**Hand-over: folding water-carrying farm drone**

I visited a contractor who waters steep plots and wets solar parks before washing. They fly their own fleet and do their own repairs, so every hour on the ground costs them. They want a folding agricultural quadcopter drone with a 50 L tank, at a middle price. We expect to sell 3,000 a year.

**Work**
- Hover for 7 minutes with the tank full.
- Empty the tank in 6 minutes or less, in a wide sheet behind the machine.
- With the tank empty, carry a 50 kg cleaning vehicle on a sling from either side, swinging up to 30 degrees, and let it go on command.
- Show how much water is left, hold height over ground and panels, and see obstacles ahead.

**Size and handling**
- Open, rotors included: inside a 3.5 m square pad.
- Folded by hand: no more than 1.4 m long, 1.3 m wide and 1.1 m high, for their trailer.
- Two people load it without water or battery, so 45 kg at most.
- Tank and battery come out without tools. The tank must stay in if the machine bounces or tips over.
- It must not start with an arm unlocked.
- A broken propeller blade is changed at the field edge with hand tools.

**Battery**

They own the packs and chargers: 66.6 V, 30 Ah, 14.7 kg. The pack body is 124 x 250 mm in plan and about 336 mm tall with its handle. It has a guide rib 14 mm wide and 6 mm high on each narrow side, a sprung catch in the left rib, and a blade plug at the back.

**Surroundings**

Outdoors, 0 to 40 °C, with dust, spray and hose-down.

**Making**

The maker is a general light-engineering firm with machining, sheet, tube, welding and electronics assembly. Its suppliers cover castings, forgings, composites, plastics, rubber and most other trades.

The designer's answer:

## What 50 litres asks of the rotors

I budget 51.4 kg ready to fly and 101.4 kg with water. That is 995 N, or 249 N per rotor. The pieces add up to an estimated 55 kg, 7% over budget, so I check hover at 105 kg too.

The pack holds 66.6 V x 30 Ah = 2.0 kWh. I use 80% of it, 1.6 kWh. Four 1,422 mm rotors need 8.0 kW of ideal power. At 63% overall efficiency that is 12.7 kW, or 13.4 kW at 105 kg. Hover then lasts 1.6 / 13.4 = 0.12 h, about 7 minutes.

## Layout

| Choice | Taken | Alternative, and why it loses |
|---|---|---|
| Rotor | 56 inch | 48 inch: 12.7 x 56/48 = 14.8 kW, 6.5 minutes. 64 inch: with the same 0.28 m gap the rear pair spans 3.53 m |
| Folding | Hinge pins lean 16° from square to the rails | Pins square to the rails: arms of 757 and 830 mm on hinges 565 mm apart would meet beside the frame |
| Battery | Upright behind the tank | On top of it: 14.7 kg stands about 0.4 m higher, and the pack has to come off before the tank can |
| Drive | Direct | Geared: a lighter motor, but a gearbox for the owner to maintain |
| Tank hold-down | Latches that stand clear | Clamps: their force would be weighed as water |

The leaning pins send the front arms aft and low, and the rear arms forward and high. They would also tip every rotor 6° aft, so each pod is rolled 6° on its tube. That removes most of the aft lean and leaves about 4° sideways.

The roll has a price in yaw. At hover the sideways thrust takes about 9 N m from each front rotor's 16 N m of reaction and adds about 8 N m at each rear one. The rear pair does most of the steering.

## Drives and blades

Each motor gives 16 N m in hover and 34 N m at its 2,350 rpm peak. The estimated 105 kg asks 16 x 105/101.4 = 16.6 N m in hover, above the motor's rated 16, so a motor with a higher continuous rating must be chosen. Thrust follows torque, so full thrust is 249 x 34/16 = 529 N per rotor, 2.1 times the budgeted weight. For now the controllers cap the rotors at 2,000 rpm, which leaves 529 x (2,000/2,350)² = 383 N, 1.5 times. At 45 rpm/V, 2,350 rpm needs 52 V plus the windings' drop; the pack gives 66.6 V nominal. Hover draws 12,700 / 66.6 / 4 = 48 A per controller, or 52 A at 105 kg and 40 °C, against a rating of 60 A.

A 0.29 kg blade with its centre about 0.31 m out pulls 0.29 x 0.31 x 246² = 5.4 kN. Its 12 mm root turns on a 12 mm steel sleeve, which gives 5,400 / (12 x 12) = 38 MPa. Fatigue and creep of the cored root, warm and moist, still have to be worked out. The forged hub bar and the plate above the blades share this pull from pivot to pivot, and the bar's grain runs that way.

## Arms that lock

Full thrust bends a rear arm with 529 x 0.728 = 385 N m at the socket's mouth. The 50 x 46 mm carbon tube has a section modulus of 3,480 mm³, so it sees 111 MPa. At the hinge, 529 x 0.83 = 439 N m over bush centres 57.5 mm apart gives up to 7.6 kN on each bush.

A hand lever hooks the arm and draws its heel into a hard rubber pad. The pad is squeezed by 0.55 mm, which takes out the play. A sprung pin locks the lever. A switch in the arm reads a magnet in the lever, so it reports only an arm that is both open and latched.

## Water, weighed and held

The tank drops between the rails onto four 50 kg load cells. Under each rail a 12 mm latch swings 15 mm into a pocket in the tank's flank, with at least 2 mm clear below it. It carries nothing until the tank rises. Upside down, the 53.5 kg full tank puts 262 N on each latch.

Two pumps feed two wide flood nozzles under the rear shelf. Each nozzle passes 5 L/min at 0.4 bar, so 50 L takes 5 minutes.

## Sling

A bought release rated for 50 kg hangs on each rail. Its hook is 217 mm off centre: hanging still, the load asks 490 x 0.217 = 106 N m. About 33 N more on each near rotor and 33 N less on each far one balances that.

A free 30° swing raises the pull to 50 x (3 - 2 cos 30°) = 63 kg, past the release's rating. Swinging outward, the sling also meets the landing hoop after about 3°. Both have to be solved before the sling may swing: a release rated well above 63 kg must hang under the hoop's middle, once the hoop is worked out for its pull. The middle must also rise, because today's release and carabiner hang 152 mm deep and only 125 mm is free there. A swing also has to wait until the whirl test lets the rotors turn faster than 2,000 rpm.

## Current and leads

Hover takes 191 A. It flows through two 25 mm² leads per pole to the middle of bus bars of 27 x 3 mm. Half goes each way from there, so a bar carries 95 / 81 = 1.2 A/mm². Pairs of 10 mm² leads run through rails, hinges and tubes to the controllers. They pass inside the fold, so folding only slackens them. The power and signal boards lie under gasketed hoods.

Radars, camera, positioning, pumps, carbon tubes, the motors' stators and magnet rings, controllers, releases and load cells are bought.

## Pieces and how they are made

| Pieces | Material | Process, and what it asks |
|---|---|---|
| Side rails, 30 x 72 x 2.5 mm | 6061-T6 | Sawn box, drilled; sleeves between the walls let bolts clamp |
| Cross members, hinge brackets, sockets, levers, pod bodies, controller cases, leg sockets and clamps | A380 | Die-cast: draft, ribs, machining at fits, threads and slits. Up to 12,000 of a piece a year carries the dies |
| Decks, shelves | 5052-H32, 2.5 mm | Laser-cut, flat, with pressed nuts |
| Battery guides, tank cradles, saddles | 6063-T6 | Sawn from extrusions: one constant section |
| Landing hoops, 30 x 2 mm | 6061-T6 | Bent soft at 68 mm radius, then aged |
| Bell, stator carrier | 6061-T6 | Turned and milled |
| Rotor shaft | 42CrMo4 | Turned, bearing seat ground |
| Hub bar; top plate | 6061-T6; 7075-T6 | Forged and milled; milled |
| Blades, arm clips | PA6-GF30 | Injection moulded, thick places cored |
| Covers; board hoods; pod shells | ASA; PC-ABS V0; PA6 | Injection moulded, thin even walls |
| Tank; caps | HDPE; PP | Rotomoulded; injection moulded with 1 mm thread play for the uneven necks |
| Feet, clip liners | EPDM | Pressed rubber |

One arm socket fits all four corners. Brackets and clips need only a left and a right hand.

## Building and repair

The frame is bolted first, then landing gear, fittings, boards and covers. Arms are built on the bench with their motors and pinned on. Their leads run unbroken to the boards, so hoods and covers have to be opened again to connect them. Tank, propellers and battery come last.

For a new blade, two M8 bolts free the hub's top plate. A new arm is workshop work, because its power leads run unbroken from the bus bars to the potted controller.

## Check against the brief

| Target | Verdict |
|---|---|
| 50 L tank | Met: the 50 L mark lies about 0.1 m below the filler's rim |
| 7 minutes' hover | Missed at 40 °C: about 7.2 minutes calculated at 105 kg leaves almost no margin, and air that warm cuts it to 7.2 x √(288/313) = 6.9; the 3.6 kg over budget, and whatever the changes below add, must come off. That gives 60 x 1.6 / 12.7 x √(288/313) = 7.3 minutes, still so close that a hover test in such heat must confirm it |
| Empty in 6 minutes, wide sheet | To be tested: 5 minutes by nozzle rating, but the anti-drip valves take 0.3 of the pumps' 0.7 bar. 6 minutes need 0.4 x (5/6)² = 0.28 bar, so the losses in hoses and meter must be worked out and kept under 0.12 bar |
| 50 kg sling, 30° swing, release | Missed: hanging still, 50 kg is the unit's full rating; a 30° swing overloads it, lays the sling on the landing hoop and asks for too much thrust under the speed cap |
| Water left, height, obstacles | Load cells, flow meter and two radars fitted; accuracy to be tested |
| 3.5 m square open | Met: about 3.05 x 3.12 m |
| 1.4 x 1.3 x 1.1 m folded | Met: about 1.2 x 1.1 x 0.91 m |
| 45 kg without battery and water | Met as drawn: 36.7 kg budgeted, about 40.3 kg estimated; the changes below may add 4.7 kg at most |
| Tank and battery out without tools | Met: two latches, two hoses and four plugs; one catch |
| Tank stays in | Missed: a latch left open can drop it, and no switch reports that; latches provided, pockets to be pull-tested |
| No start with an arm unlocked | Missed: arm and lever are sensed, the lever's safety pin is not and needs its own switch; interlock to be tested |
| Blade change in the field | Met, with a hex key and fresh thread lock |
| Owner's packs | Not shown: body and ribs have 0.3 mm clear on each side at the brief's sizes, but the places of ribs, plug and catch and the shoulders that carry the pack are assumed; measure real packs before the guides are released |
| 0 to 40 °C, dust, hose-down | To be tested; the motors have only their bearing seals, so their windings and magnets must be ordered with a coating that stands hosing |
| Middle price at 3,000 a year | Not costed: pieces, dies and assembly must be priced, and the buyer asked for a figure |

Weak spots for now:

- **Blade flutter.** Warm, moist blades may flutter at an estimated 2,450 rpm, close to the 2,350 rpm peak. A whirl test before the first flight decides; a carbon-filled grade is the fallback. Until it clears more, the controllers cap the rotors at 2,000 rpm, which at 40 °C leaves 529 x (2,000/2,350)² x 288/313 = 353 N each, 1.4 times the weight at 105 kg. A swinging sling would take (55 + 63) x 9.81 / 4 + 33 x 63/50 = 331 N of that on the near side, too much to allow under the cap.
- **Castings.** At full thrust the hinge bracket reaches an estimated 155 MPa, where A380 yields at 160. The rim of the socket's slit-end hole passes yield, and so may the pod body above the tube if its clamp screws are overtightened. The first castings get a load test, and the clamp torques stay low. Bracket, socket rim and pod body must first get thicker metal, worked out for a safe reserve at full thrust and, in the pod body, with overtightened screws as well; that costs weight.
- **Tank latches.** No switch reports them, so the pilot checks both. A forgotten one can drop the tank, so each needs a switch at the hole that pins it shut, which blocks arming while that hole is empty. Its seat in the closed rail and the way of its lead have to be worked out.
- **Folding order.** With the battery out, front arms open and rear arms folded, it tips on its nose. The front arms fold first and open last. So that nobody has to remember this, the front feet must move forward, as far as a balance on a slope, without battery and tank, asks.
- **Folded blades.** Only friction holds them. On the trailer they can swing out, so each pair needs a strap or clip.

The model below is rated for the capped speed, but has none of the other changes yet. Sling, castings, switches, feet, motors, battery guides, blade roots, blade straps and weight saving hold up its release.

design.py (build123d, millimetres) builds the pieces and their assembly, and ends with product, the parts list, where each made piece names the folder of its shop programs. Its other words: bodies: what moves as one, the first standing still; joins: how the copies of a body hold; joints: a tree, each at 0 in the pose drawn; stops: copies that meet at the end of a range; cables: drawn only; order: each copy with the way it comes from, and how far; show: about six seconds of the product at work; bends: pressed aside as the other moves; carries: the load of its use; yearly: how many are made in a year; spec: the ratings, loads, sizes and flows of such a product; drives: what moves each axis; tools: tool points with their payload; balances: it walks, flies, swims or balances. Part 1 of 5:

FILE: design.py
"""Folding 50 L agricultural quadcopter with four direct-drive 56 inch rotors. X runs aft, Z up."""

import functools
import math

from build123d import *


# ---- Centre frame: z = 0 under the rails; it stands nose down on its hoops
FRAME_HEIGHT, FRAME_PITCH = 579, 10
RAIL_FRONT, RAIL_REAR, RAIL_W, RAIL_H, RAIL_WALL, RAIL_R = -384, 346, 30, 72, 2.5, 2.5
RAIL_OUT = 185
RAIL_IN, RAIL_Y, RAIL_MID = RAIL_OUT - RAIL_W, RAIL_OUT - RAIL_W / 2, RAIL_H / 2
TRUSS_T, TRUSS_CHORD, TRUSS_WEB, TRUSS_BAY, TRUSS_SCREW_Y, TRUSS_THREAD = 12, 7, 5, 45, 45, 13
DECK_T, ACCESS_D, HARNESS_D, LEAD_D, STUD_HOLE = 2.5, 10.2, 25, 8, 8.4
RIVET_NUT_L, RIVET_NUT_NECK, CLINCH_HOLE = {4: 9.5, 5: 10.5}, 4, {3: 4.2, 4: 5.4}
CLEAR = {3: 3.4, 4: 4.5, 5: 5.5, 6: 6.6, 8: 9}  # ISO 273 medium
PITCH = {3: 0.5, 4: 0.7, 5: 0.8, 6: 1, 8: 1.25}  # ISO 261 coarse
DRAFT, CORE_DRAFT, STOCK, CAST_WALL, CAST_RIB, CAST_R = 1.5, 2.5, 0.5, 4, 3, 1.2  # of the die castings

# ---- Arm hinges: x points away from the fold, y outward, z along the pin
HINGE_X, HINGE_Y, HINGE_DROP = {-1: -307, 1: 258}, 232, 4
HINGE_LEAN, ARM_ANGLE, ARM_FOLD = 16, 48.5, 127
FLANGE_T, FLANGE_PLATE, FLANGE_BACK = 10, 6, RAIL_OUT - HINGE_Y
FLANGE_FACE = FLANGE_BACK + FLANGE_T
BOLT_COLUMNS, BOLT_ROWS, BOLT_SINKS, PLATE_RIBS = (-27, 62), (-16, 16), (1.2, 6.2), (-19, -5, 9)
WEB_H, WEB_HALF = 27, 40  # a web on the fold's side ties both ears to the bolts
WEB = [(-41.5, 13, 30), (-32.5, WEB_HALF), (-24, WEB_HALF), (-35, 13, 23.5)]
SLEEVE_D, SLEEVE_L = 13, RAIL_W - 2 * RAIL_WALL - 0.05  # between the rail's walls, so that each bolt clamps both of them
EAR_IN, EAR_OUT, EAR_POCKET, EAR_RIBS, PIN_D, PIN_BOSS_D = 36.6, 45, 3.5, (-16, 0, 17), 10, 23
EAR = [(-35, FLANGE_BACK), (37, FLANGE_BACK), (35.5, 14, 24), (-2, 32, 20), (-34, -8, 24)]
KNUCKLE_R, KNUCKLE_HALF, KNUCKLE_END, WINDOW_HALF, WINDOW_END = 32, 35, 62, 13, 3
BUSH_D, BUSH_BORE, BUSH_L, BUSH_FLANGE_D, BUSH_FLANGE_T = 14, PIN_D + 0.05, 14, 22, 1.5  # pressing in closes the bore by 0.04
HEEL_X, HEEL_W, HEEL_GAP, HEEL_STOCK, HEEL_DRAIN = 30, 12, 0.15, 1.2, (-2, 43.5)
HEEL_PAD, HEEL_PAD_T, HEEL_POCKET = (10, 36), 4, 3.3  # the shut latch squeezes it by 0.55, which takes all play out of the arm
SENSOR_X, SENSOR_HOLE, SENSOR_L, MAGNET_DEPTH = 80, 6.1, 9.5, 3.2  # the switch in the arm reads the magnet in the shut lever
PIN_SLEEVE_D, PIN_SLEEVE_L = 15, 27  # keeps the leads off the steel pin
DOWELS, DOWEL_D, DOWEL_L, DOWEL_HOLE = [(-26, 11), (60, -10)], 8, 14, 8.05  # in reamed holes of the rail
LEVER_PIVOT, CATCH, CATCH_D, LEVER_PIN_D = (62, -27), (48, 58), 8, 6
LEVER_HALF, LEVER_SOLE, LEVER_GRIP_HALF, LEVER_SLOTS = 15, 45.3, 9, [(136, 166), (190, 210)]
LUG_IN, LUG_OUT, LUG_END, CHEEK_IN, CHEEK_OUT = 15.6, 22.5, 78, 16.5, 25
LUG_OVERHANG = [(70.3, FLANGE_FACE), (LUG_END + 0.3, -25)]  # it passes the covers' rims
LOCK, LOCK_PIN_D, LOCK_HOLE, LOCK_REACH, LOCK_STROKE, PLUNGER_L = (71.3, -16.5), 5, 5.2, 5.6, 6, 17  # the lever's safety pin, under the hinge
TUBE_D, TUBE_WALL, TUBE_OFFSET, TUBE_START = 50, 2, 15, 32
TUBE_BAND_D, TUBE_BAND = 52, (103, 135)
SOCKET_END, SOCKET_STEP, SOCKET_CLAMP, SOCKET_LUG_HALF, SOCKET_DOG_X, SOCKET_PAD = 102, 88, (78, -15), 21, 70, 32
SLIT_W, SLIT_SAW_D, SOCKET_SLIT_END = 2, 80, (67, -38)  # the saw's centre where it stops
SLIT_STOP_X, SLIT_STOP_D = 36, 6  # the saw runs out in this hole, which rounds the slit's end
SOCKET_BORE, SOCKET_LEAD_IN, SOCKET_BARREL, SOCKET_MOUTH, SOCKET_BACK = TUBE_D, 0.8, TUBE_D + 10, TUBE_D + 6, 44.5  # bored H7 for the tube's h9 end
BARREL_Y = TUBE_OFFSET - 1  # the barrel's wall is thickest under the clamp's boss and thinnest under the lever
ARM_LENGTH = {-1: 757, 1: 830}

# ---- Drive pods: x outward along the tube, z along the rotor's axis
POD_ROLL = 6
POD_START, POD_TUBE_END, POD_HALF, POD_DECK, POD_PLATE, POD_SPLIT = -136, -74, 41, 30, 6, 0.5
POD_SEAT_END = POD_TUBE_END + 3  # the tube's seat runs out in the window for the leads
CLAMP_SCREW_Y, CLAMP_EAR, POD_DOG_X = 30.5, 13, -118  # the screws pull close beside the tube
CLAMP_SCREWS = [(x, side * CLAMP_SCREW_Y) for x in (-131, -105) for side in (-1, 1)]
MOTOR_SCREWS = [(x, y) for x in (-21.5, 21.5) for y in (-21.5, 21.5)]
GUARD_SCREWS, COLLAR_SCREWS = [(-8, -37), (-8, 37)], [(-56, -37), (-56, 37)]
GUARD_PLAN = [(-132, 46), (-76, 66), (-30, 81), (26, 81), (63, 58), (84, 26)]
GUARD_SEAM, GUARD_FLOOR, GUARD_NOSE, GUARD_WALL, COLLAR_START = 12, -37, -58, 2, -76
GUARD_LEANS, GUARD_VENTS, GUARD_VENT_D = (3, 4, 4, 4, 8, 9, 5), [(u, v) for u in (-11, 0, 11) for v in (-16, -29)], 4.5
COLLAR_PORT, COLLAR_PORT_D = (-20, 20), 9
CASE_X, CASE_L, CASE_W, CASE_H, CASE_ROOM, FIN_H, FIN_GAP, FIN_PITCH = -107, 58, 106, 32, 23, 6, 4.5, 7
CASE_DRAFT, CASE_THREAD, LAMP_WALL, LAMP_PLUG_D = 1, 9, 4.5, 11
CASE_SCREWS = [(x, y) for x in (-23, 23) for y in (-48, 48)]
FIN_CROSS, FIN_CROSS_H, SHOULDER_SLOTS, SHOULDER_SLOT_H = (-14, 14), 3, range(-21, 22, FIN_PITCH), 14
LAMP_Z, LAMP_W, LAMP_H, LAMP_T, LAMP_SCREW_Y, LAMP_PLUG_DROP = 13, 62, 24, 6.5, 23, 3
STATOR_D, STATOR_BORE, STATOR_H, STATOR_Z, SLOTS, POLES = 138, 108, 25, 46, 36, 42
BELL_D, YOKE_BORE, MAGNET_BORE, RING_Z, BELL_Z, BELL_RIM, BELL_TOP, BELL_ROOF = 147, 143.6, 139.2, 34, 78, 88, 93, 85
VENTS, VENT_W, VENT_H, VENT_Z = 16, 20, 6.2, 81.7
SKIRT_BORE, SKIRT_Z, BELL_PINS, BELL_PIN_D, BELL_PIN_L, BELL_PIN_Z = 136, 72, 4, 3, 6, 75  # the magnet ring is pressed on and pinned
CARRIER_FOOT_D, CARRIER_PILOT_D = 72, 50
SHAFT_D, BEARING_D, BEARING_W, BEARING_RING_D, BEARING_Z = 20, 42, 12, 27, (32, 63)  # 6004-2RS
SHAFT_FLANGE_Z, SHAFT_THREAD = 75.4, 15  # the flange shields the upper bearing and keeps its outer ring in
SHAFT_END, RETAINER_T = BEARING_Z[0] + 0.5, 6  # the shaft ends inside the lower bearing, so that the retainer clamps the inner rings
PRELOAD_GAP = 2  # for the wave spring under the upper bearing, whose outer ring floats
PILOT_D, HUB_SINK, PIVOT_SINK, HUB_SCREWS = 14, 8.5, 3, [(x, y) for x in (-11.5, 11.5) for y in (-11.5, 11.5)]
PIVOT_R, HUB_W, HUB_T, HUB_PLATE_T, ROOT_D, ROOT_T, SHIM_T, PIVOT_D = 44, 40, 14, 6, 43, 12, 1, 12
HUB_STOP, FORGE_STOCK, FORGE_DRAFT = (9, 7), 1, 4  # the blades' stops by width and height
O_RING_BORE, O_RING_CORD, O_RING_GROOVE, PIVOT_PLAY = 25, 3, (4.2, 2), 0.4  # the ring takes up the play and presses the washers on the blade's root
PIVOT_L = PIVOT_PLAY + ROOT_T + 2 * SHIM_T
BLADE_Z = BELL_TOP + HUB_T + PIVOT_PLAY + SHIM_T + ROOT_T / 2
HUB_PLATE_Z = BLADE_Z + ROOT_T / 2 + SHIM_T
# From the pivot: station, leading and trailing edge, their heights, thickness, edge land
BLADE = [(8, 17, -17, 0, 0, 11, 9.4), (24, 20, -21, 0, 0, 11.2, 7.6), (45, 24, -33, 3, -5, 10.2, 4), (72, 28, -52, 6, -16, 7.6, 1.6),
         (105, 32, -63, 8, -23, 6.2, 1), (160, 34, -60, 8, -23, 6.1, 1), (240, 34, -51, 6, -18, 6, 1), (330, 32, -42, 2, -15, 6, 1),
         (420, 29, -35, -2, -15, 6, 1), (510, 25, -29, -8, -18, 5.9, 1), (580, 21, -25, -14, -22, 5.5, 1), (628, 16, -23, -19, -26, 4.6, 1),
         (652, 8, -22, -23, -28, 3.4, 1), (667, -8, -22, -27, -29, 1.8, 1)]
# Narrow slots core the underside of root and neck and leave ribs along the pull: by row, where each begins and ends
ROOT_SLOTS = {3: [(53, 66), (69, 98)], 2: [(9, 27), (53, 73), (76, 98)], 1: [(-16.5, -7.5), (7.5, 22), (25, 40), (43, 63), (66, 98)],
              0: [(-17.5, -10), (10, 30), (33, 50), (53, 73), (76, 98)], -1: [(-16.5, -7.5), (7.5, 22), (25, 40), (43, 63), (66, 98)],
              -2: [(9, 17), (37, 50), (53, 73), (76, 98)], -3: [(37, 63), (66, 88)]}
ROOT_POCKETS = [*[[(-14, way * 11), (6, way * 10.5), (6, way * 17), (-6, way * 17)] for way in (-1, 1)],  # along the edges
                [(30, 12.7), (50, 12.7), (50, 20.5), (30, 17.5)], [(20, -12.7), (34, -12.7), (34, -22.5), (20, -16)]]
ROOT_SLOT_W, ROOT_SLOT_PITCH, ROOT_SKIN = 3, 7.1, 3.8
BLADE_CAMBER = 0.065
GATE_LAND = 21  # a flat behind the root for the wide gate
# Front left, front right, rear left, rear right: end, side, sense of rotation (1 is counter-clockwise), rotor angle, blade angles
ARMS = [(-1, -1, -1, 94, (2, -3)), (-1, 1, 1, 90, (1, -2)), (1, -1, 1, 87, (-2, 0)), (1, 1, -1, 88, (-4, 5))]

# ---- Covers
COVER_WALL, COVER_SIDE, COVER_FOOT = 2.5, 192, 74
NOSE_TIP, NOSE_CORNER = (-517, 74, 95), (-416, COVER_SIDE, 59)
NOSE_LAND = [(NOSE_TIP[0] + 0.5, y, NOSE_TIP[2]) for y in (0, NOSE_TIP[1])]  # for the gate
NOSE_SEAM = [(-560, 95), (-517, 95), (-416, 59), (-389, 59), (-372, 75), (-350, 75), (-340, 90), (-322, 86), (-278, COVER_FOOT), (-130, COVER_FOOT)]
# Station, then (half width, height) from the middle outward: channel, crown, ridge, valley, shoulder, edge
NOSE_ROOF = [(-525, (44, 105), (56, 105.5), (72, 105), (126, 84), (158, 46), (200, 10)),
             (-470, (45, 129), (57, 131), (80, 130), (126, 101), (158, 72), (200, 42)),
             (-412, (46, 148), (58, 151), (88, 150), (126, 115), (158, 92), (200, 67)),
             (-355, (47, 159), (60, 164), (94, 163), (126, 126), (158, 106), (200, 89)),
             (-295, (48, 166), (62, 173), (100, 172), (126, 134), (158, 117), (200, 98)),
             (-235, (49, 167), (63, 175), (105, 174), (128, 137), (158, 120), (200, 99)),
             (-170, (50, 163), (64, 171), (108, 170), (130, 132), (158, 116), (200, 93))]
CHIN_FLOOR, CHIN_REAR, CAMERA_Z = -26, -390, 56
CHIN_SCREWS, RADAR_SCREWS = [(-406, -70), (-406, 70)], [(-452, -32), (-452, 32)]
WHIP_AT, PLUG_AT, PUCK_AT = (-408, -124), (-452, -88), (-317, 0, 171)
TAIL_SEAM = [(120, COVER_FOOT), (206, COVER_FOOT), (228, 96), (246, 94), (312, COVER_FOOT), (334, 64), (338, 20), (480, 20)]
TAIL_ROOF = [(150, (70, 128), (105, 124), (140, 123), (168, 121), (200, 102)),
             (205, (70, 138), (105, 133), (140, 132), (168, 128), (200, 110)),
             (270, (70, 134), (105, 116), (140, 114), (168, 111), (200, 99)),
             (330, (70, 119), (105, 98), (140, 95), (168, 93), (200, 80)),
             (390, (70, 97), (105, 76), (140, 70), (168, 67), (200, 58)),
             (445, (70, 66), (105, 48), (140, 42), (168, 38), (200, 30))]
POST_AT, POST_STEP, POST_TOP = (284, 150), 133, 180
COVER_SCREW_Y, COVER_SLEEVE_L = 175, 27.5
NOSE_SCREWS, TAIL_SCREWS = [(-324, RAIL_H, 101), (-236, RAIL_H, 108)], [(198, RAIL_H + COVER_SLEEVE_L, 121), (336, RAIL_H, 85)]  # station, boss's foot and top
WELL_X, WELL_D, WELL_WALL, WELL_L = (NOSE_SCREWS[1][0], TAIL_SCREWS[0][0]), 12, 1.5, RAIL_H - RAIL_WALL  # tubes lead these screws past the harness

# ---- Tank: each facet by three corners on the right half
TANK_WALL, TANK_R, TANK_SEAT, TANK_SUMP = 3, 8, 83, -388
TANK_SHOULDER = [((-214, 0, 263), (-214, 54, 263), (-262, 75, 175)), ((-262, 0, 175), (-262, 75, 175), (-268, 75, TANK_SEAT)),
                 ((-250, 75, 190), (-145, 174, 220), (-163, 180, 91)), ((-216, 54, 263), (-142, 170, 220), (-116, 140, 280)),
                 ((-214, 0, 263), (-214, 54, 263), (-72, 135, 299)), ((-72, 0, 300), (-72, 135, 300), (92, 135, 277)),
                 ((-107, 171, 260), (-104, 142, 290), (-25, 166, 276)), ((-40, 135, 296), (92, 100, 277), (92, 168, 260)),
                 ((-145, 174, 220), (-163, 180, 91), (92, 170, 260)), ((94, 0, 260), (94, 168, 260), (76, 176, 110)),
                 ((0, 0, TANK_SEAT), (0, 99, TANK_SEAT), (50, 99, TANK_SEAT))]
TANK_SIDE_Y, TANK_SIDE_LEAN, TANK_LEAN = 148, 1.5, 2.3
TANK_BELLY = [((-268, 0, -340), (-268, 90, -340), (-256, 90, TANK_SEAT)), ((-228, 138, -350), (-208, 145, -105), (-268, 98, -350)),
              ((48, 0, -240), (48, 90, -240), (68, 90, TANK_SEAT)), ((48, 0, -240), (48, 90, -240), (32, 90, -350)),
              ((-40, 145, -150), (-52, 139, -350), (44, 114, -235)), ((-226, 138, -362), (-20, 138, -362), (-80, 48, TANK_SUMP)),
              ((-268, 0, -352), (-268, 90, -352), (-130, 48, TANK_SUMP)), ((32, 0, -352), (32, 90, -352), (-30, 48, TANK_SUMP)),
              ((0, 0, TANK_SUMP), (0, 40, TANK_SUMP), (40, 40, TANK_SUMP)), ((0, 0, 105), (0, 40, 105), (40, 40, 105)),
              ((-250, 78, TANK_SEAT), (-180, 148, TANK_SEAT), (-212, 145, -60))]
TANK_PANELS = [[(-176, -42), (-56, -50), (-68, -176)], [(-176, -80), (-66, -203), (-195, -282)], [(-76, -244), (-83, -330), (-203, -338), (-197, -300)]]
TANK_GRIPS = [[(-22, z), (14, z), (14, z + 42), (-22, z + 42)] for z in (34, 114)]
TANK_SCOOP = [(-60, 252), (42, 221), (33, 166), (-132, 150)]
TANK_TROUGH = [(-70, -24), (130, -24), (130, 24), (-70, 24)]
TICKS, TICK_L, TICK_W, TICK_DEPTH = [(-132, 120), (-127, 168), (-120, 216)], 20, 2.4, 0.4  # level marks for 40, 45 and 50 L
FILLER_AT, FILLER_TILT, FILLER_D, FILLER_BORE = (17, -92, 316), (9, 8), 136, 112
CAP_D, CAP_LOBES, CAP_WALL, CAP_SKIRT, GASKET_T, TETHER_ANGLE, TETHER_WAIST = 170, 10, 3, 19, 2, -52, -22
DRAIN_X, DRAIN_D, DRAIN_H, DRAIN_BORE, PUMP_DROP, TEE_HALF = -80, 70, 20, 48, 39, 24
NECK_PITCH, NECK_THREAD, CAP_THREAD_END = 5, (-19, -6), -2  # moulded buttress threads; the caps' go on past the necks', so that they seat on their gaskets
CAP_RECESS, CAP_DRAFT, SPIGOT_D, SPIGOT_T = 10, 0.25, 36, 4
CAP_PLAY = 1  # on the threads' diameter, for the uneven shrinkage of the tank's necks
PIPE_THREAD, PIPE_PITCH, PIPE_GASKET_T, OUTLET_TOP = 26.4, 1.814, 1.6, 21  # ISO 228 G 3/4
CELL_X, CELL_Y, CELL_H, CELL_BOOT, CELL_SCREW_X, RISER_H, FOOT_HALF, FOOT_Y = (-128, 37), 169, 11, 21, 18, 18, 23.5, 174
GLIDES, GLIDE_D, GLIDE_T, GLIDE_STEM = [(-160, 57), (5, 57)], 20, 4.5, 8  # they keep the tank's flanks off the rails
PUMP_OUTLET_Z, PUMP_OUTLET_END, PUMP_SOCKET_Z, PUMP_SOCKET_END = 24, 44, 56, 34

# ---- Tank latches: one under each rail swings into a pocket of the flank, and a plunger pins it shut or open
TANK_LATCH_X, TANK_LATCH_T, TANK_LATCH_SWING, TANK_LATCH_OVER = -27, 12, 20, 2  # it meets the release's bracket just past either pinned place
TANK_LATCH_NOSE, TANK_LATCH_BITE, TANK_LATCH_TAIL, TANK_LATCH_HOLE = (-74, -46), 15, (14, 22), 10.2
TANK_LOCK_R, TANK_LOCK_ANGLE, TANK_LOCK_SINK = 40, 168, 0.3  # the plunger's place from the pivot, and its body's gap to the rail
LATCH_SLEEVE_D, LATCH_SLEEVE_L, LATCH_FLANGE_D, LATCH_FLANGE_T = 9.8, TANK_LATCH_T + 0.8, 20, 2.2  # a DIN 137 wave washer on its flange keeps the latch up
TANK_POCKET_X, TANK_POCKET_DRAFT = (-110, -50), 2
POCKET_UNDER, POCKET_OVER, POCKET_BEYOND = 2, 5, 8  # room round the shut latch, also when the full tank bulges: the load cells alone carry it

# ---- Battery: 18S 30 Ah, leaning aft in the frame
BATTERY_X, BATTERY_LEAN, BATTERY_L, BATTERY_W, BATTERY_BOTTOM, BATTERY_LID, BATTERY_TOP = 153, 4, 124, 250, -150, 116, 170
GUIDE_X, GUIDE_W, GUIDE_L, GUIDE_WALL, GUIDE_SCREWS = -24, 32, 130, 2.5, (18, 54)
GUIDE_DEPTH, RIB_W, RIB_H, GUIDE_PLAY = RAIL_IN - BATTERY_W / 2 - 0.3, 14, 6, 0.3
GUIDE_FLARE, GUIDE_RAMP = (5, 20), (4, 15)  # lead-ins along and across the aircraft, each by width and height
KEEPER, KEEPER_D, CATCH_STROKE = (21, 90), 5, 7.5  # the pack's catch snaps under this pin

# ---- Arm clips and payload releases on the rails
CLIP_REACH, CLIP_W, CLIP_PLATE_T, LINER_T = 212, 26, 4, 2.5
CLIP_SCREWS = [(x, z) for x in (-23, 23) for z in (-27, 27)]
RELEASE_X, RELEASE_OUT, STRAP_X, STRAP_Z, STRAP_T = -34, 34, (-21, 21), (-8, 92), 3
CHANNEL_HALF, CHANNEL_GAP, CHANNEL_TOP, CHANNEL_TAB = 32, 14, 100, (22, 26)  # the tab by half width and reach
RELEASE_SCREWS, RELEASE_LEAD_Z, RELEASE_WEB, STRAP_THREAD = [(x, z) for x in (-6, 6) for z in (29, 60)], 12, 2.5, 15
RELEASE_FOOT, RELEASE_BACK_SCREWS, RELEASE_LEAD_HOLE = -32, [(-14, -22), (14, -22)], 13

# ---- Landing gear: by end, the socket's station, its slant, and the lengths to cross bar and knee
HOOP_D, HOOP_WALL, HOOP_R, FOOT_D, FOOT_L = 30, 2, 68, 48, 44  # bend radius
LEG_Y, LEG_SPLAY, LEG_SEAT, LEG_END, LEG_BOLT, LEG_FLAT, LEG_ROOF, LEG_THREAD = 152, 36, 36, 92, 74, 17.5, 6.8, 9
LEG_PATTERN = [(15, -LEG_SPLAY), (15, LEG_SPLAY), (11, 180)]  # its screws by radius and angle from outboard
LEG_BORE, LEG_BARREL, LEG_FLARE, LEG_BASE = HOOP_D + 0.2, 37.6, 58, [(50, 0, 8), (0, 24, 20), (-50, 0, 8), (0, -24, 20)]
LEGS = {-1: (-345, 19, 328, 372), 1: (266, 22.5, 312, 344)}
SKID = [(-342, 246, FOOT_D / 2), (-199, 246, FOOT_D / 2), (-108, 247, 140), (196, 255, 143), (332, 261, FOOT_D / 2), (499, 261, FOOT_D / 2)]
BAR_D, BAR_WALL, BAR_GAP, TEE_PLAY = 22, 1.5, 23, 0.05
TEE_SLEEVE, TEE_BRANCH, TEE_WEB, TEE_WALL, TEE_EAR, TEE_SCREWS = (-13, 29), 55, 22, 3, 7.5, [(30, 17), (22, -17), (46, 17), (46, -17)]
SADDLE_Y, SADDLE_SCREW_X, SADDLE_H, SADDLE_EAR, SADDLE_SLIT = {-1: 26, 1: 120}, 18, 14, 8.5, 0.5

# ---- Boards and boxes on the decks
BOARD_T, BOARD_R, STANDOFF_H, BUS_VOLTS = 1.6, 2, 8, 66.6
POWER_BOARD, POWER_X, POWER_HOLES = (68, 150), 275.5, [(0, 0), *[(x, y) for x in (-29, 29) for y in (-70, 70)]]
BUS_BAR, BUS_BAR_T, BUS_BAR_X = (27, 84), 3, 19.5  # plus in front, minus behind
STUD_X, STUD_Y, STUD_L = (-6, 6), 34, 15  # the battery's leads end in the middle of a bar, the drives' at its ends
POWER_AUX = {"converter": -36, "left pump": -13, "right pump": 13, "flight controller": 36}  # fused outlets between the bars
SIGNAL_BOARD, SIGNAL_X, SIGNAL_HOLES = (68, 96), -324.5, [(x, y) for x in (-29, 29) for y in (-43, 43)]
ARM_NAMES = ["front left", "front right", "rear left", "rear right"]
SIGNAL_PORTS = {"supply": (28, -16), "flow meter": (28.5, 0), "receiver": (28.5, 13), "release 1": (28.5, -28), "release 2": (28.5, 28), "radio": (0, -32), "junction box": (0, 32),
                "left pump": (-28.5, -31), "right pump": (-28.5, -21), "service": (-28.5, -10), "front radar": (-28.5, 4), "camera": (-28.5, 17), "height radar": (-28.5, 29),
                "flight controller": (-17, 10),
                **{f"{name} {use}": (end * x, side * 42) for name, (end, side, *_) in zip(ARM_NAMES, ARMS) for use, x in (("drive", 6), ("sensor", 17.5))}}
BOX_Y, BOX_SCREW_X, CONTROLLER_X, CAMERA_POSTS = 90, 31, -420, [(-474, -20), (-474, 20)]
RECEIVER_AT, CELL_SOCKETS = (-398, 112), (-18, -6, 6, 18)
# A hood on a foam gasket shuts each board in; its leads leave through a foam seal at each end. Half length, height, and the seal's holes as (x, z, diameter)
HOOD_HALF, HOOD_WALL, HOOD_DRAFT, HOOD_RIM, HOOD_GASKET_T, HOOD_EAR, HOOD_EAR_H, SEAL_T = 37.5, 2, 0.6, 2, 3, (33.5, 5), 7, 6
HOOD_LAND = HOOD_EAR[1] + 3.7  # flats on one end's ears, for the gate
POWER_WAYS = {**{f"outlet {k}": (bar + x, 17, 6.5) for k, (bar, x) in enumerate((bar, x) for bar in (-BUS_BAR_X, BUS_BAR_X) for x in STUD_X)},
              **{f"inlet {k}": (x - BUS_BAR_X, 31, 9) for k, x in enumerate(STUD_X)}, "pump": (4, 42, 5), "supply": (14, 42, 5)}
SIGNAL_WAYS = {"front drive": (-6, 27, 4), "rear drive": (6, 27, 4), "front sensor": (-17.5, 27, 3), "rear sensor": (17.5, 27, 3), "release": (27, 27, 3), "outer": (-27, 27, 4),
               "front": (-24, 37, 4), "second": (-12, 37, 3), "box": (0, 37, 3), "supply": (12, 37, 5), "rear": (24, 37, 3.5)}
POWER_HOOD, SIGNAL_HOOD = (84, 53, POWER_WAYS), (62, 48, SIGNAL_WAYS)


# ---------------------------------------------------------------- features
def outline(corners, plane=Plane.XY):
    """A face through corners (u, v) or (u, v, radius)."""
    spots, edges, ends = [Vector(c[0], c[1]) for c in corners], [], []
    for k, (corner, p) in enumerate(zip(corners, spots)):
        a, b = (spots[k - 1] - p).normalized(), (spots[(k + 1) % len(spots)] - p).normalized()
        r, half = corner[2] if len(corner) > 2 else 0, math.radians(a.get_angle(b)) / 2
        ends.append((p + a * r / math.tan(half), p + (a + b).normalized() * (r / math.sin(half) - r), p + b * r / math.tan(half)) if r else (p, None, p))
    for k, (start, middle, end) in enumerate(ends):
        if (start - ends[k - 1][2]).length > 1e-6:
            edges.append(Edge.make_line(ends[k - 1][2], start))
        if middle is not None:
            edges.append(Edge.make_three_point_arc(start, middle, end))
    return plane.location * Face(Wire(edges))


def rect(u0, u1, v0, v1, r=0):
    return [(u0, v0, r), (u1, v0, r), (u1, v1, r), (u0, v1, r)]


def both(half):
    """A half outline and its mirror image about the u axis."""
    return [*half, *[(c[0], -c[1], *c[2:]) for c in reversed(half)]]


def inset(corners, by, r=0):
    """The outline moved inward, with corners of radius r."""
    spots = [Vector(c[0], c[1]) for c in corners]
    turn = math.copysign(1, sum(spots[k - 1].cross(p).Z for k, p in enumerate(spots)))
    normals = [Vector(0, 0, turn).cross(p - spots[k - 1]).normalized() for k, p in enumerate(spots)]
    moved = [p + (a + b) * (by / (1 + a.dot(b))) for p, a, b in zip(spots, normals, normals[1:] + normals[:1])]
    return [(p.X, p.Y, r) for p in moved]


def polar(r, angle):
    return r * math.cos(math.radians(angle)), r * math.sin(math.radians(angle))


def prism(corners, start, end, plane=Plane.XY, mode=Mode.ADD):
    extrude(outline(corners, plane.offset(start)), end - start, dir=plane.z_dir, mode=mode)


def frustum(low, start, high, end, plane=Plane.XY, mode=Mode.ADD):
    add(Solid.make_loft([outline(low, plane.offset(start)).outer_wire(), outline(high, plane.offset(end)).outer_wire()], ruled=True), mode=mode)


def turned(profile, at=Location(), mode=Mode.ADD):
    """Revolves (radius, height) corners about the z axis of at."""
    revolve(at * outline(profile, Plane.XZ), Axis.Z.located(at), mode=mode)


def rods(spots, d, start, end, plane=Plane.XY, mode=Mode.ADD):
    add([Solid.make_cylinder(d / 2, end - start, Plane(plane.from_local_coords((u, v, start)), plane.x_dir, plane.z_dir)) for u, v in spots], mode=mode)


def holes(spots, d, start, end, plane=Plane.XY):
    rods(spots, d, start, end, plane, Mode.SUBTRACT)


def cones(spots, d0, start, d1, end, plane=Plane.XY, mode=Mode.ADD):
    add([Solid.make_cone(d0 / 2, d1 / 2, end - start, Plane(plane.from_local_coords((u, v, start)), plane.x_dir, plane.z_dir)) for u, v in spots], mode=mode)


def tapered(corners, by):
    """The outline moved inward, each radius about its old centre."""
    spots = [Vector(c[0], c[1]) for c in corners]
    turn = sum(spots[k - 1].cross(p).Z for k, p in enumerate(spots))
    bends = [math.copysign(1, turn * (p - spots[k - 1]).cross(spots[(k + 1) % len(spots)] - p).Z) for k, p in enumerate(spots)]
    return [(x, y, max(c[2] - bend * by, 0.3) if any(c[2:]) else 0) for (x, y, _), c, bend in zip(inset(corners, by), corners, bends)]


def lean_over(height, angle=DRAFT):
    return abs(height) * math.tan(math.radians(angle))


def drafted(corners, start, end, angle=DRAFT, plane=Plane.XY, mode=Mode.ADD, blend=0):
    """A prism that narrows from start to end; blend rounds the edge of its end."""
    low, high = outline(corners, plane.offset(start)), outline(tapered(corners, lean_over(end - start, angle)), plane.offset(end))
    body = Solid.make_loft([low.outer_wire(), high.outer_wire()], ruled=True)
    add(body.fillet(blend, body.faces().sort_by(Axis(plane.origin, plane.z_dir * (end - start)))[-1].edges()) if blend else body, mode=mode)


def pocket(corners, mouth, floor, plane=Plane.XY, blend=CAST_R):
    drafted(corners, mouth, floor, CORE_DRAFT, plane, Mode.SUBTRACT, blend)


def pins(spots, d, start, end, angle=CORE_DRAFT, plane=Plane.XY, mode=Mode.ADD):
    """Bosses or cored holes that narrow from d at start."""
    (z0, d0), (z1, d1) = sorted([(start, d), (end, d - 2 * lean_over(end - start, angle))])
    cones(spots, d0, z0, d1, z1, plane, mode)


def ribs(lines, top, root, plane=Plane.XY):
    """Leaves these ribs standing in the core that is being built."""
    for a, b in ((Vector(a), Vector(b)) for a, b in lines):
        side = Vector(0, 0, CAST_RIB / 2).cross((b - a).normalized())
        drafted([(p.X, p.Y) for p in (a - side, b - side, b + side, a + side)], top, root, -CORE_DRAFT, plane, Mode.SUBTRACT)


def tapped(spots, d, face, depth, plane=Plane.XY):
    """Blind threads from a face, depth signed along the plane's normal, with the tap drill's run-out."""
    holes(spots, d, *sorted((face, face + depth)), plane)
    holes(spots, d - PITCH[d], *sorted((face, face + depth + math.copysign(2.5 * PITCH[d], depth))), plane)


def faceted(facets, inside, shrink=0, r=0):
    """A convex body from the facets of its right half, moved inward by shrink, with edges of radius r."""
    body = Solid.make_box(1600, 1600, 1600, Plane((-800, -800, -800)))
    for corners in facets:
        for side in (1, -1):
            a, b, c = (Vector(x, side * y, z) for x, y, z in corners)
            normal = (b - a).cross(c - a).normalized()
            normal *= math.copysign(1, normal.dot(Vector(inside) - a))
            if side > 0 or abs(normal.Y) > 1e-6:
                body = body.split(Plane(a + normal * (shrink + r), z_dir=normal), Keep.TOP)
    return body.offset_3d([], r, kind=Kind.ARC) if r else body


def creases(solid):
    """The edges where two faces meet at an angle."""
    normals = {}
    for face in solid.faces():
        for edge in face.edges().filter_by(lambda e: e.length > 0.01):
            normals.setdefault(edge, []).append(face.normal_at(edge @ 0.5))
    return [edge for edge, pair in normals.items() if pair[0].get_angle(pair[-1]) > 15]


def wall(a, b, lean):
    """The facet through a and b that leans from upright; to the left of a-b going up, if positive."""
    across = Vector(a[1] - b[1], b[0] - a[0]).normalized() * 100 * math.tan(math.radians(lean))
    return a, b, (a[0] + across.X, a[1] + across.Y, a[2] + 100)


def roof(rows, shrink):
    """A creased crown lofted along x."""
    sections = []
    for x, *half in rows:
        half = [*half, (half[-1][0], -20)]
        sections.append(outline(inset([*half, *[(-y, z) for y, z in reversed(half)]], shrink), Plane.YZ.offset(x)).outer_wire())
    return Solid.make_loft(sections)


ORIGIN = [(0, 0)]
SIDE = Plane.XZ  # (x, z), with its normal toward -y
FLIP = Rot(180, 0, 0)


# ---------------------------------------------------------------- places
def seat(at, normal, x_dir=None):
    return Plane(origin=at, x_dir=x_dir, z_dir=normal).location


def arm_of(x, y):
    """A point of the bracket, seen from the open arm."""
    c, s = polar(1, ARM_ANGLE)
    return x * c + y * s, x * s - y * c


FRAME = Pos(0, 0, FRAME_HEIGHT) * Rot(0, -FRAME_PITCH, 0)
CORNERS = [seat((HINGE_X[end], side * HINGE_Y, RAIL_MID + end * HINGE_DROP), (0, 0, end * side), (end, 0, 0)) for end, side, *_ in ARMS]
HINGES = [FRAME * corner * Rot(0, side * HINGE_LEAN, 0) for corner, (_, side, *_) in zip(CORNERS, ARMS)]
UPRIGHT = [hinge * Rot(90 - 90 * end * side, 0, 0) for hinge, (end, side, *_) in zip(HINGES, ARMS)]
ROOTS = [hinge * Rot(0, 0, ARM_ANGLE) * FLIP for hinge in HINGES]
TOPSIDE = [Rot(90 + 90 * end * side, 0, 0) for end, side, *_ in ARMS]
TUBES = [root * Pos(0, TUBE_OFFSET, 0) * top for root, top in zip(ROOTS, TOPSIDE)]
PLUNGERS = [hinge * Pos(*LOCK) * top * Pos(0, 0, LUG_IN) for hinge, top in zip(HINGES, TOPSIDE)]
SENSOR = seat((SENSOR_X, BARREL_Y + SOCKET_BARREL / 2 - 0.2, 0), (0, -1, 0))
PODS = [tube * Pos(ARM_LENGTH[end], 0, 0) * Rot(-side * POD_ROLL, 0, 0) for tube, (end, side, *_) in zip(TUBES, ARMS)]
CASES = [pod * Pos(CASE_X, 0, POD_DECK) for pod in PODS]
LAMP = Pos(-CASE_L / 2, 0, 0) * Rot(0, CASE_DRAFT, 0) * seat((0, 0, LAMP_Z), (-1, 0, 0), (0, -1, 0))
LAMPS = [case * LAMP for case in CASES]
ROTORS = [pod * Rot(0, 0, arm[3]) for pod, arm in zip(PODS, ARMS)]
PIVOTS = [rotor * Rot(0, 0, turn) * Pos(PIVOT_R, 0, BLADE_Z) * Rot(0, 0, lag) for rotor, arm in zip(ROTORS, ARMS) for turn, lag in zip((0, 180), arm[4])]
TRUSS_X = sorted(HINGE_X[end] + end * x for end in (-1, 1) for x in BOLT_COLUMNS)
HINGE_BOLTS = [FRAME * seat((HINGE_X[end] + end * x, side * RAIL_OUT, RAIL_MID + z), (0, side, 0)) for end, side, *_ in ARMS for x in BOLT_COLUMNS for z in BOLT_ROWS]
CLIP_SEAT = {side: Pos(-CLIP_REACH, FLANGE_BACK, -side * HINGE_DROP) for side in (-1, 1)}
CLIPS = [FRAME * corner * CLIP_SEAT[side] for corner, (_, side, *_) in zip(CORNERS, ARMS)]
RELEASES = [FRAME * Pos(RELEASE_X, side * RAIL_OUT, 0) * Rot(0, 0, 90 + 90 * side) for side in (-1, 1)]
BAY = Pos(BATTERY_X, 0, 0) * Rot(0, BATTERY_LEAN, 0)
GUIDES = [BAY * Pos(GUIDE_X, side * RAIL_IN, 0) * Rot(0, 0, 90 + 90 * side) for side in (-1, 1)]
CELLS = [Pos(x, side * CELL_Y, RAIL_H + rise) for x, rise in zip(CELL_X, (0, RISER_H)) for side in (-1, 1)]
TANK_LATCHES = [FRAME * seat((TANK_LATCH_X, side * RAIL_Y, -TANK_LATCH_T / 2), (0, 0, -side), (1, 0, 0)) for side in (-1, 1)]  # y inboard; the right one is the left one turned over
TANK_PIVOTS = [FRAME * Pos(TANK_LATCH_X, side * RAIL_Y, 0) * FLIP for side in (-1, 1)]
TANK_LOCKS = [polar(TANK_LOCK_R, TANK_LOCK_ANGLE + swing) for swing in (0, TANK_LATCH_SWING)]  # shut and open, from the pivot
TANK_PLUNGERS = [pivot * Pos(TANK_LOCKS[0][0], side * TANK_LOCKS[0][1], TANK_LOCK_SINK) for pivot, side in zip(TANK_PIVOTS, (-1, 1))]
RIVET_NUTS = {4: [*[clip * Pos(x, 0, z) * Rot(-90, 0, 0) for clip in CLIPS for x, z in CLIP_SCREWS], *[FRAME * guide * Pos(0, 0, z) * Rot(-90, 0, 0) for guide in GUIDES for z in GUIDE_SCREWS],
                  *[FRAME * Pos(x + way * CELL_SCREW_X, side * CELL_Y, RAIL_H) for x in CELL_X for side in (-1, 1) for way in (-1, 1)]],
              5: [place * Pos(x, 0, z) * Rot(90, 0, 0) for place in RELEASES for x, z in RELEASE_SCREWS] + TANK_PIVOTS}
FILLER = Pos(FILLER_AT) * Rot(*FILLER_TILT, 0)
DRAIN = Pos(DRAIN_X, 0, TANK_SUMP - DRAIN_H) * FLIP
PUMPS = [FRAME * DRAIN * seat((0, -side * TEE_HALF, PUMP_DROP), (0, -side, 0), (2, 0, 3)) for side in (-1, 1)]
VALVES = [pump * seat((PUMP_OUTLET_END, 0, PUMP_OUTLET_Z), (1, 0, 0)) for pump in PUMPS]
PUMP_SOCKETS = [seat((0, way * PUMP_SOCKET_END, PUMP_SOCKET_Z), (0, way, 0)) for way in (-1, 1)]
GLIDE_SEATS = [FRAME * seat((x, side * RAIL_IN, z), (0, -side, 0)) for x, z in GLIDES for side in (-1, 1)]
BOARD_TOP, POWER_BAY, SIGNAL_BAY = STANDOFF_H + BOARD_T, FRAME * Pos(POWER_X, 0, 0), FRAME * Pos(SIGNAL_X, 0, 0)
BUS_BARS = [POWER_BAY * Pos(way * BUS_BAR_X, 0, BOARD_TOP) for way in (-1, 1)]
OUTLETS = [bar * Pos(x, side * STUD_Y, BUS_BAR_T) * Rot(0, 0, 90 - 90 * side) for bar in BUS_BARS for x in STUD_X for side in (-1, 1)]
INLETS = [bar * Pos(x, 0, BUS_BAR_T) * Rot(0, 0, turn) for bar, turn in zip(BUS_BARS, (180, 0)) for x in STUD_X]
BOXES = [Pos(SIGNAL_X, -BOX_Y, 0), Pos(SIGNAL_X, BOX_Y, 0) * Rot(0, 0, 180), Pos(*RECEIVER_AT) * Rot(0, 0, -90)]  # radio, junction box, receiver
POWER_SEALS = [POWER_BAY * Rot(0, 0, turn) * Pos(0, HOOD_WALL + SEAL_T - POWER_HOOD[0], 0) * SIDE.location for turn in (0, 180)]
SIGNAL_SEALS = [SIGNAL_BAY * Pos(0, SEAL_T / 2 + side * (SIGNAL_HOOD[0] - HOOD_WALL - SEAL_T / 2), 0) * SIDE.location for side in (-1, 1)]
LEG_TOPS = [Pos(LEGS[end][0], side * LEG_Y, -DECK_T) for end, side, *_ in ARMS]
LEG_AXES = [FRAME * top * Rot(0, 0, side * (90 - end * LEG_SPLAY)) * Rot(0, -LEGS[end][1], 0) for top, (end, side, *_) in zip(LEG_TOPS, ARMS)]
LEG_SCREWS = [[(top * Pos(*polar(r, side * (90 + a)))).position for r, a in LEG_PATTERN] for top, (_, side, *_) in zip(LEG_TOPS, ARMS)]


def cradle(side):
    """Where the folded tube passes its clip: z along the tube, x outward."""
    folded = CLIP_SEAT[side].inverse() * Rot(0, side * HINGE_LEAN, 0) * Rot(0, 0, ARM_ANGLE + ARM_FOLD) * Pos(0, -TUBE_OFFSET, 0)
    tube = Plane(folded)
    return Plane(tube.origin - tube.x_dir * (tube.origin.X / tube.x_dir.X), -tube.y_dir, tube.x_dir * side)


def tee_place(k):
    """A leg clamp: z along the leg, x toward the other hoop."""
    leg = Plane(LEG_AXES[k] * Pos(0, 0, -LEGS[ARMS[k][0]][2]))
    inward = Vector(0, -ARMS[k][1], 0)
    return seat(leg.origin, leg.z_dir, inward - leg.z_dir * inward.dot(leg.z_dir))


TEES = [tee_place(k) for k in range(4)]
BARS = {end: seat((tee.position.X, 0, tee.position.Z), Plane(tee).y_dir, (0, 1, 0)) for end, tee in ((-1, TEES[0]), (1, TEES[2]))}
SHELVES = {end: Pos(bar.position) * Pos(0, 0, SADDLE_H) for end, bar in BARS.items()}
SADDLES = [SHELVES[end] * Pos(0, side * SADDLE_Y[end], -SADDLE_H) for end, side, *_ in ARMS]
BRANCHES = {end: Rot(0, -Plane(TEES[1 + end]).x_dir.get_angle(Vector(0, 1, 0)), 0) for end in (-1, 1)}  # in a leg clamp: x along the cross bar


# ---------------------------------------------------------------- covers
def under(seam):
    """All that lies below a cover's seam."""
    with BuildPart() as part:
        prism([*seam, (seam[-1][0], -120), (seam[0][0], -120)], -260, 260, SIDE)
    return part.part


def cover_bosses(stations, limit):
    """Bosses over the rails, cored up to the roof for 4.2 tapping screws."""
    with BuildPart() as part:
        for x, foot, top in stations:
            spots = [(x, -COVER_SCREW_Y), (x, COVER_SCREW_Y)]
            cones(spots, 7.8, foot, 7.8 + 0.02 * (top + 6 - foot), top + 6)
            cones(spots, 3.6, foot, 3.6 - 0.019 * (top - foot), top, mode=Mode.SUBTRACT)
        add(limit, mode=Mode.INTERSECT)
    return part.part


@functools.cache
def nose_form(shrink=0):
    sides = [wall((NOSE_TIP[0], 0, NOSE_TIP[2]), NOSE_TIP, -8), wall(NOSE_TIP, NOSE_CORNER, -8), wall(NOSE_CORNER, (-188, COVER_SIDE, COVER_FOOT), -3),
             wall((-188, 0, COVER_FOOT), (-188, 99, COVER_FOOT), 3), wall(*NOSE_LAND, -0.8), ((0, 0, 30), (0, 9, 30), (9, 9, 30)), ((0, 0, 220), (0, 9, 220), (9, 9, 220))]
    tank_bay = [wall((-274, 0, COVER_FOOT), (-274, 70, COVER_FOOT), 8), wall((-274, 76, COVER_FOOT), (-188, 166, COVER_FOOT), 8)]
    with BuildPart() as part:
        add(faceted(sides, (-350, 0, 100), shrink, 8 - shrink))
        add(roof(NOSE_ROOF, shrink), mode=Mode.INTERSECT)
        add(faceted(tank_bay, (0, 0, 100), -shrink), mode=Mode.SUBTRACT)
        cones([PUCK_AT[:2]], 36 - 2 * shrink, PUCK_AT[2] - 24, 30 - 2 * shrink, PUCK_AT[2] - shrink)
    return part.part

def make_nose_cover():
    with BuildPart() as part:
        add(nose_form())
        add(nose_form(COVER_WALL), mode=Mode.SUBTRACT)
        add(under(NOSE_SEAM), mode=Mode.SUBTRACT)
        add(cover_bosses(NOSE_SCREWS, roof(NOSE_ROOF, COVER_WALL / 2)))
        holes([PUCK_AT[:2]], STUD_HOLE, PUCK_AT[2] - 5, PUCK_AT[2] + 1)
    return part.part


@functools.cache
def chin_form(shrink=0):
    facets = [wall((NOSE_TIP[0], 0, NOSE_TIP[2]), NOSE_TIP, 4), wall(NOSE_TIP, NOSE_CORNER, 5), wall(NOSE_CORNER, (CHIN_REAR, *NOSE_CORNER[1:]), 7),
              wall((CHIN_REAR, 0, 59), (CHIN_REAR, 99, 59), -3), ((-513, 0, 36), (-513, 60, 36), (-476, 60, CHIN_FLOOR)),
              wall(*NOSE_LAND, 0.8), ((0, 0, CHIN_FLOOR), (0, 9, CHIN_FLOOR), (9, 9, CHIN_FLOOR)), ((0, 0, 125), (0, 9, 125), (9, 9, 125))]
    return faceted(facets, (-450, 0, 40), shrink, 6 - shrink)


def camera_window():
    with BuildPart() as part:
        frustum(rect(-43, 43, CAMERA_Z - 15, CAMERA_Z + 15, 10), -560, rect(-39, 39, CAMERA_Z - 11, CAMERA_Z + 11, 6), -508, Plane.YZ)
    return part.part


def make_chin():
    with BuildPart() as part:
        add(chin_form())
        add(chin_form(COVER_WALL), mode=Mode.SUBTRACT)
        add(under(NOSE_SEAM), mode=Mode.INTERSECT)
        prism([(-160, -DECK_T - 3), (160, -DECK_T - 3), (176, 70), (-176, 70)], CHIN_REAR - 10, CHIN_REAR + 5, Plane.YZ, Mode.SUBTRACT)
        add(camera_window(), mode=Mode.SUBTRACT)
        cones(CHIN_SCREWS + RADAR_SCREWS, 9.2, CHIN_FLOOR + 1, 8.4, -DECK_T)
        cones(CHIN_SCREWS, 3.1, CHIN_FLOOR + COVER_WALL, 3.5, -DECK_T, mode=Mode.SUBTRACT)
        cones(RADAR_SCREWS, 4.5, CHIN_FLOOR, 5, -DECK_T, mode=Mode.SUBTRACT)
        holes([WHIP_AT, PLUG_AT, (-412, 0)], STUD_HOLE, CHIN_FLOOR, CHIN_FLOOR + COVER_WALL)
    return part.part


@functools.cache
def tail_form(shrink=0):
    sides = [wall((158, 0, COVER_FOOT), (158, 99, COVER_FOOT), -3), wall((158, COVER_SIDE, COVER_FOOT), (380, COVER_SIDE, 50), -3),
             wall((384, COVER_SIDE, 40), (424, 70, 40), -6), wall((424, 70, 40), (424, 0, 40), -10), ((158, COVER_SIDE, 106), (196, 189, 118), (160, 160, 126)),
             ((0, 0, 0), (0, 9, 0), (9, 9, 0)), ((0, 0, 160), (0, 9, 160), (9, 9, 160))]
    bay = both([(120, 140), (212, 134), (228, 122), (230, 76), (280, 52)])
    posts = [(POST_AT[0], side * POST_AT[1]) for side in (-1, 1)]
    with BuildPart() as part:
        add(faceted(sides, (300, 0, 60), shrink, 6 - shrink))
        add(roof(TAIL_ROOF, shrink), mode=Mode.INTERSECT)
        frustum(inset(bay, 4 - shrink), -5, inset(bay, -8 - shrink), 150, mode=Mode.SUBTRACT)
        cones(posts, 66 - 2 * shrink, 85, 61 - 2 * shrink, POST_STEP - shrink)
        for x, y in posts:
            turned([(0, 100), (26 - shrink, 100), (20.5 - shrink, POST_TOP - shrink, 4 - shrink), (0, POST_TOP - shrink)], Pos(x, y, 0))
    return part.part


def make_tail_cover():
    with BuildPart() as part:
        add(tail_form())
        add(tail_form(COVER_WALL), mode=Mode.SUBTRACT)
        add(under(TAIL_SEAM), mode=Mode.SUBTRACT)
        add(cover_bosses(TAIL_SCREWS, roof(TAIL_ROOF, COVER_WALL / 2)))
    return part.part


# ---------------------------------------------------------------- tank
def dent(corners, r, floor, top, slope, grow, plane=Plane.XY, blend=0):
    """What presses a recess with that floor and sloping sides, made larger all round by grow."""
    near = grow * math.tan(math.radians(90 - slope) / 2)
    far = near + (top - floor + grow) * math.tan(math.radians(slope))
    low, high = (outline(inset(corners, -by, r + by), plane.offset(z)).outer_wire() for by, z in ((near, floor - grow), (far, top)))
    punch = Solid.make_loft([low, high], ruled=True)
    add(punch.fillet(blend + grow, punch.faces().sort_by(Axis(plane.origin, plane.z_dir))[0].edges()) if blend else punch)


@functools.cache
def tank_form(shrink=0):
    """The tank's skin, or with shrink the liquid's room."""
    flank = wall((-200, TANK_SIDE_Y, 0), (0, TANK_SIDE_Y, 0), TANK_SIDE_LEAN)
    panel = Plane(Pos(0, -TANK_SIDE_Y, 0) * Rot(TANK_SIDE_LEAN, 0, 0) * SIDE.location)
    scoop = Plane(Pos(0, -177.5, 0) * Rot(-2.5, 0, 2.6) * SIDE.location)
    a, b, c = (Vector(x, -y, z) for x, y, z in TANK_BELLY[1])
    corner = Plane((a + c) / 2, a - c, (a - c).cross(b - a))
    notch = [(-16, 60), (0, 128), (120, 116), (120, 60)]
    with BuildPart() as dents:
        for corners in TANK_PANELS:
            dent(inset(corners, 4), 3, -3, 3, 50, shrink, panel)
        for corners in TANK_GRIPS:
            dent(inset(corners, 4), 2, -3, 3, 52, shrink, corner)
        dent(inset(TANK_SCOOP, 6), 2, 0, 10, 50, shrink, scoop)
        for x, z in TICKS if not shrink else ():
            a, b, c = (Vector(x, -y, z) for x, y, z in TANK_SHOULDER[8])
            skin = Plane(a, z_dir=(b - a).cross(c - a))
            mark = Plane(skin.intersect(Axis((x, 0, z), (0, 1, 0))), Plane(FRAME.inverse()).z_dir.cross(skin.z_dir), skin.z_dir)
            dent(rect(-TICK_L / 2, TICK_L / 2, -TICK_W / 2, TICK_W / 2), 0.5, -TICK_DEPTH, 1, 45, 0, mark)
    with BuildPart() as nook:
        dent(notch, 8, 153, 190, 3, shrink, SIDE, blend=3)
    with BuildPart() as trough:
        dent(TANK_TROUGH, 8, 276, 304, 45, shrink, blend=4)
    with BuildPart() as latch_pocket:
        dent(rect(*TANK_POCKET_X, -TANK_LATCH_T - POCKET_UNDER, POCKET_OVER), 6, TANK_SIDE_Y - TANK_LATCH_BITE - POCKET_BEYOND, RAIL_IN, TANK_POCKET_DRAFT, shrink, SIDE, blend=3)
    with BuildPart() as foot:
        x, z = CELL_X[1], TANK_SEAT + RISER_H
        prism(rect(shrink - FOOT_Y, FOOT_Y - shrink, z + shrink, z + 45 - shrink), x - FOOT_HALF + shrink, x + FOOT_HALF - shrink, Plane.YZ)
        fillet(foot.edges(), 7 - shrink)
    with BuildPart() as part:
        add(faceted(TANK_SHOULDER, (-60, 0, 180), shrink, TANK_R - shrink))
        add([nook.part, nook.part.mirror(Plane.XZ), trough.part], mode=Mode.SUBTRACT)
        fillet(creases(part.part), 6 - shrink)
        add([faceted([flank, *TANK_BELLY], (-100, 0, -150), shrink, TANK_R - shrink), foot.part])
        for at, d, depth in ((FILLER, FILLER_D, 62), (DRAIN, DRAIN_D, 34)):
            r, top = d / 2 - shrink, -shrink
            turned([(0, -depth), (r, -depth), (r, top, 6 - shrink), (0, top)], at)
        fillet(creases(part.part), 1 + shrink)
        add([latch_pocket.part, latch_pocket.part.mirror(Plane.XZ)], mode=Mode.SUBTRACT)
        fillet(creases(part.part), 6 - shrink)
        add([dents.part, dents.part.mirror(Plane.XZ)], mode=Mode.SUBTRACT)
    return part.part


def make_tank():
    with BuildPart() as part:
        add(tank_form())
        add(tank_form(TANK_WALL), mode=Mode.SUBTRACT)
        holes(ORIGIN, FILLER_BORE, -2 * TANK_WALL, 1, Plane(FILLER))
        holes(ORIGIN, DRAIN_BORE, -2 * TANK_WALL, 1, Plane(DRAIN))
    return part.part


def cap_rim(shrink, z):
    """The lobed grip of the filler cap, at height z."""
    r, step = CAP_D / 2 - shrink - (z + 16) * 0.02, 360 / CAP_LOBES
    return [(*polar(r - drop, step * (k + share)), 4) for k in range(CAP_LOBES) for share, drop in ((-0.21, 0), (0.21, 0), (0.33, 3.5), (0.67, 3.5))]


@functools.cache
def cap_form(shrink=0):
    top = GASKET_T + CAP_WALL - shrink
    with BuildPart() as part:
        frustum(cap_rim(shrink, -16), -16, cap_rim(shrink, top), top)
        turned([(27 - shrink, top + 1), (28.5 - shrink, top - CAP_RECESS, 1 + shrink), (44 + shrink / 2, top - CAP_RECESS, 2 + shrink), (56 + shrink / 2, top + 1)], mode=Mode.SUBTRACT)
    return part.part


def make_filler_cap():
    r = (FILLER_D + CAP_PLAY) / 2
    with BuildPart() as part:
        add(cap_form())
        add(cap_form(CAP_WALL), mode=Mode.SUBTRACT)
        turned([(r + CAP_DRAFT, -CAP_SKIRT), (r + 2.6, -CAP_SKIRT), (r + 2.9, GASKET_T + 1), (r, GASKET_T + 1)])
        holes(ORIGIN, STUD_HOLE, 0, 10)
    return part.part


def drain_cap_form():
    r, top, rim = (DRAIN_D + CAP_PLAY) / 2, GASKET_T + SPIGOT_T + CAP_WALL, 2 - DRAIN_H
    with BuildPart() as part:
        turned([(0, rim), (r + 3.5, rim), (r + 3, top, 2), (0, top)])
        cones([polar(r + 3.4, 45 * k) for k in range(8)], 4.4, rim, 3.2, top - 3)
    return part.part


def make_drain_cap():
    """A union nut: it turns on the spigot's flange, so tee and pumps keep their heading.."""
    lip = GASKET_T + SPIGOT_T
    with BuildPart() as part:
        add(drain_cap_form())
        cones(ORIGIN, DRAIN_D + CAP_PLAY + 2 * CAP_DRAFT, -DRAIN_H, DRAIN_D + CAP_PLAY, lip, mode=Mode.SUBTRACT)
        holes(ORIGIN, SPIGOT_D + 1, lip, lip + CAP_WALL)
    return part.part


def spigot_profile():
    r, lip = DRAIN_D / 2 - 3.5, GASKET_T + SPIGOT_T
    return [(PIPE_THREAD / 2, GASKET_T), (r, GASKET_T), (r, lip), (SPIGOT_D / 2, lip), (SPIGOT_D / 2, OUTLET_TOP - 0.6), (SPIGOT_D / 2 - 0.6, OUTLET_TOP), (PIPE_THREAD / 2, OUTLET_TOP)]


def make_drain_spigot():
    return make_turned(spigot_profile())


def make_gasket(d, width, free):
    with BuildPart() as part:
        rods(ORIGIN, d, 0, free)
        holes(ORIGIN, d - 2 * width, 0, free)
    return part.part


def make_filler_gasket():
    return make_gasket(FILLER_D - 1, 10, 3)  # closed-cell foam, which a hand on the cap squeezes by a third


def make_drain_gasket():
    return make_gasket(DRAIN_D - 7, 6.5, 2.5)  # squeezed by a fifth


# ---------------------------------------------------------------- propeller
def blade_line(row, share):
    """A point of the camber line, share 0 at the leading edge and 1 at the trailing edge."""
    x, lead, trail, lead_z, trail_z, thick, land = row
    camber = 4 * BLADE_CAMBER * (lead - trail) * share * (1 - share) * (1 - land / thick) ** 2
    return Vector(x, lead + (trail - lead) * share, lead_z + (trail_z - lead_z) * share + camber)


def blade_skins(row):
    """The upper and the lower curve of a section."""
    shares, (thick, land) = (0, 0.04, 0.14, 0.32, 0.55, 0.8, 1), row[5:]
    fullness = (0, 0.78, 0.98, 0.98, 0.95, 0.25, 0)
    return [Edge.make_spline([blade_line(row, s) + Vector(0, 0, way * (land + (thick - land) * f) / 2) for s, f in zip(shares, fullness)], parameters=[s ** 0.8 for s in shares]) for way in (1, -1)]


def foil(upper, lower):
    return Wire([upper, Edge.make_line(upper @ 1, lower @ 1), lower, Edge.make_line(lower @ 0, upper @ 0)])


@functools.cache
def blade_form():
    return Solid.make_loft([foil(*blade_skins(row)) for row in BLADE])


@functools.cache
def root_cores():
    """They end one wall under the blade's back."""
    slots = [rect(*span, row * ROOT_SLOT_PITCH - ROOT_SLOT_W / 2, row * ROOT_SLOT_PITCH + ROOT_SLOT_W / 2) for row, spans in ROOT_SLOTS.items() for span in spans]
    with BuildPart() as skin:
        add(Pos(0, 0, -ROOT_SKIN) * blade_form())
        prism(rect(-ROOT_D, ROOT_D / 2, -ROOT_D, ROOT_D), -ROOT_T, ROOT_T / 2 - ROOT_SKIN + 0.3)
    with BuildPart() as part:
        for slot in slots + ROOT_POCKETS:
            drafted(inset(slot, -0.15, 1.1), -20, 12, 0.6)
        add(skin.part, mode=Mode.INTERSECT)
    return part.part
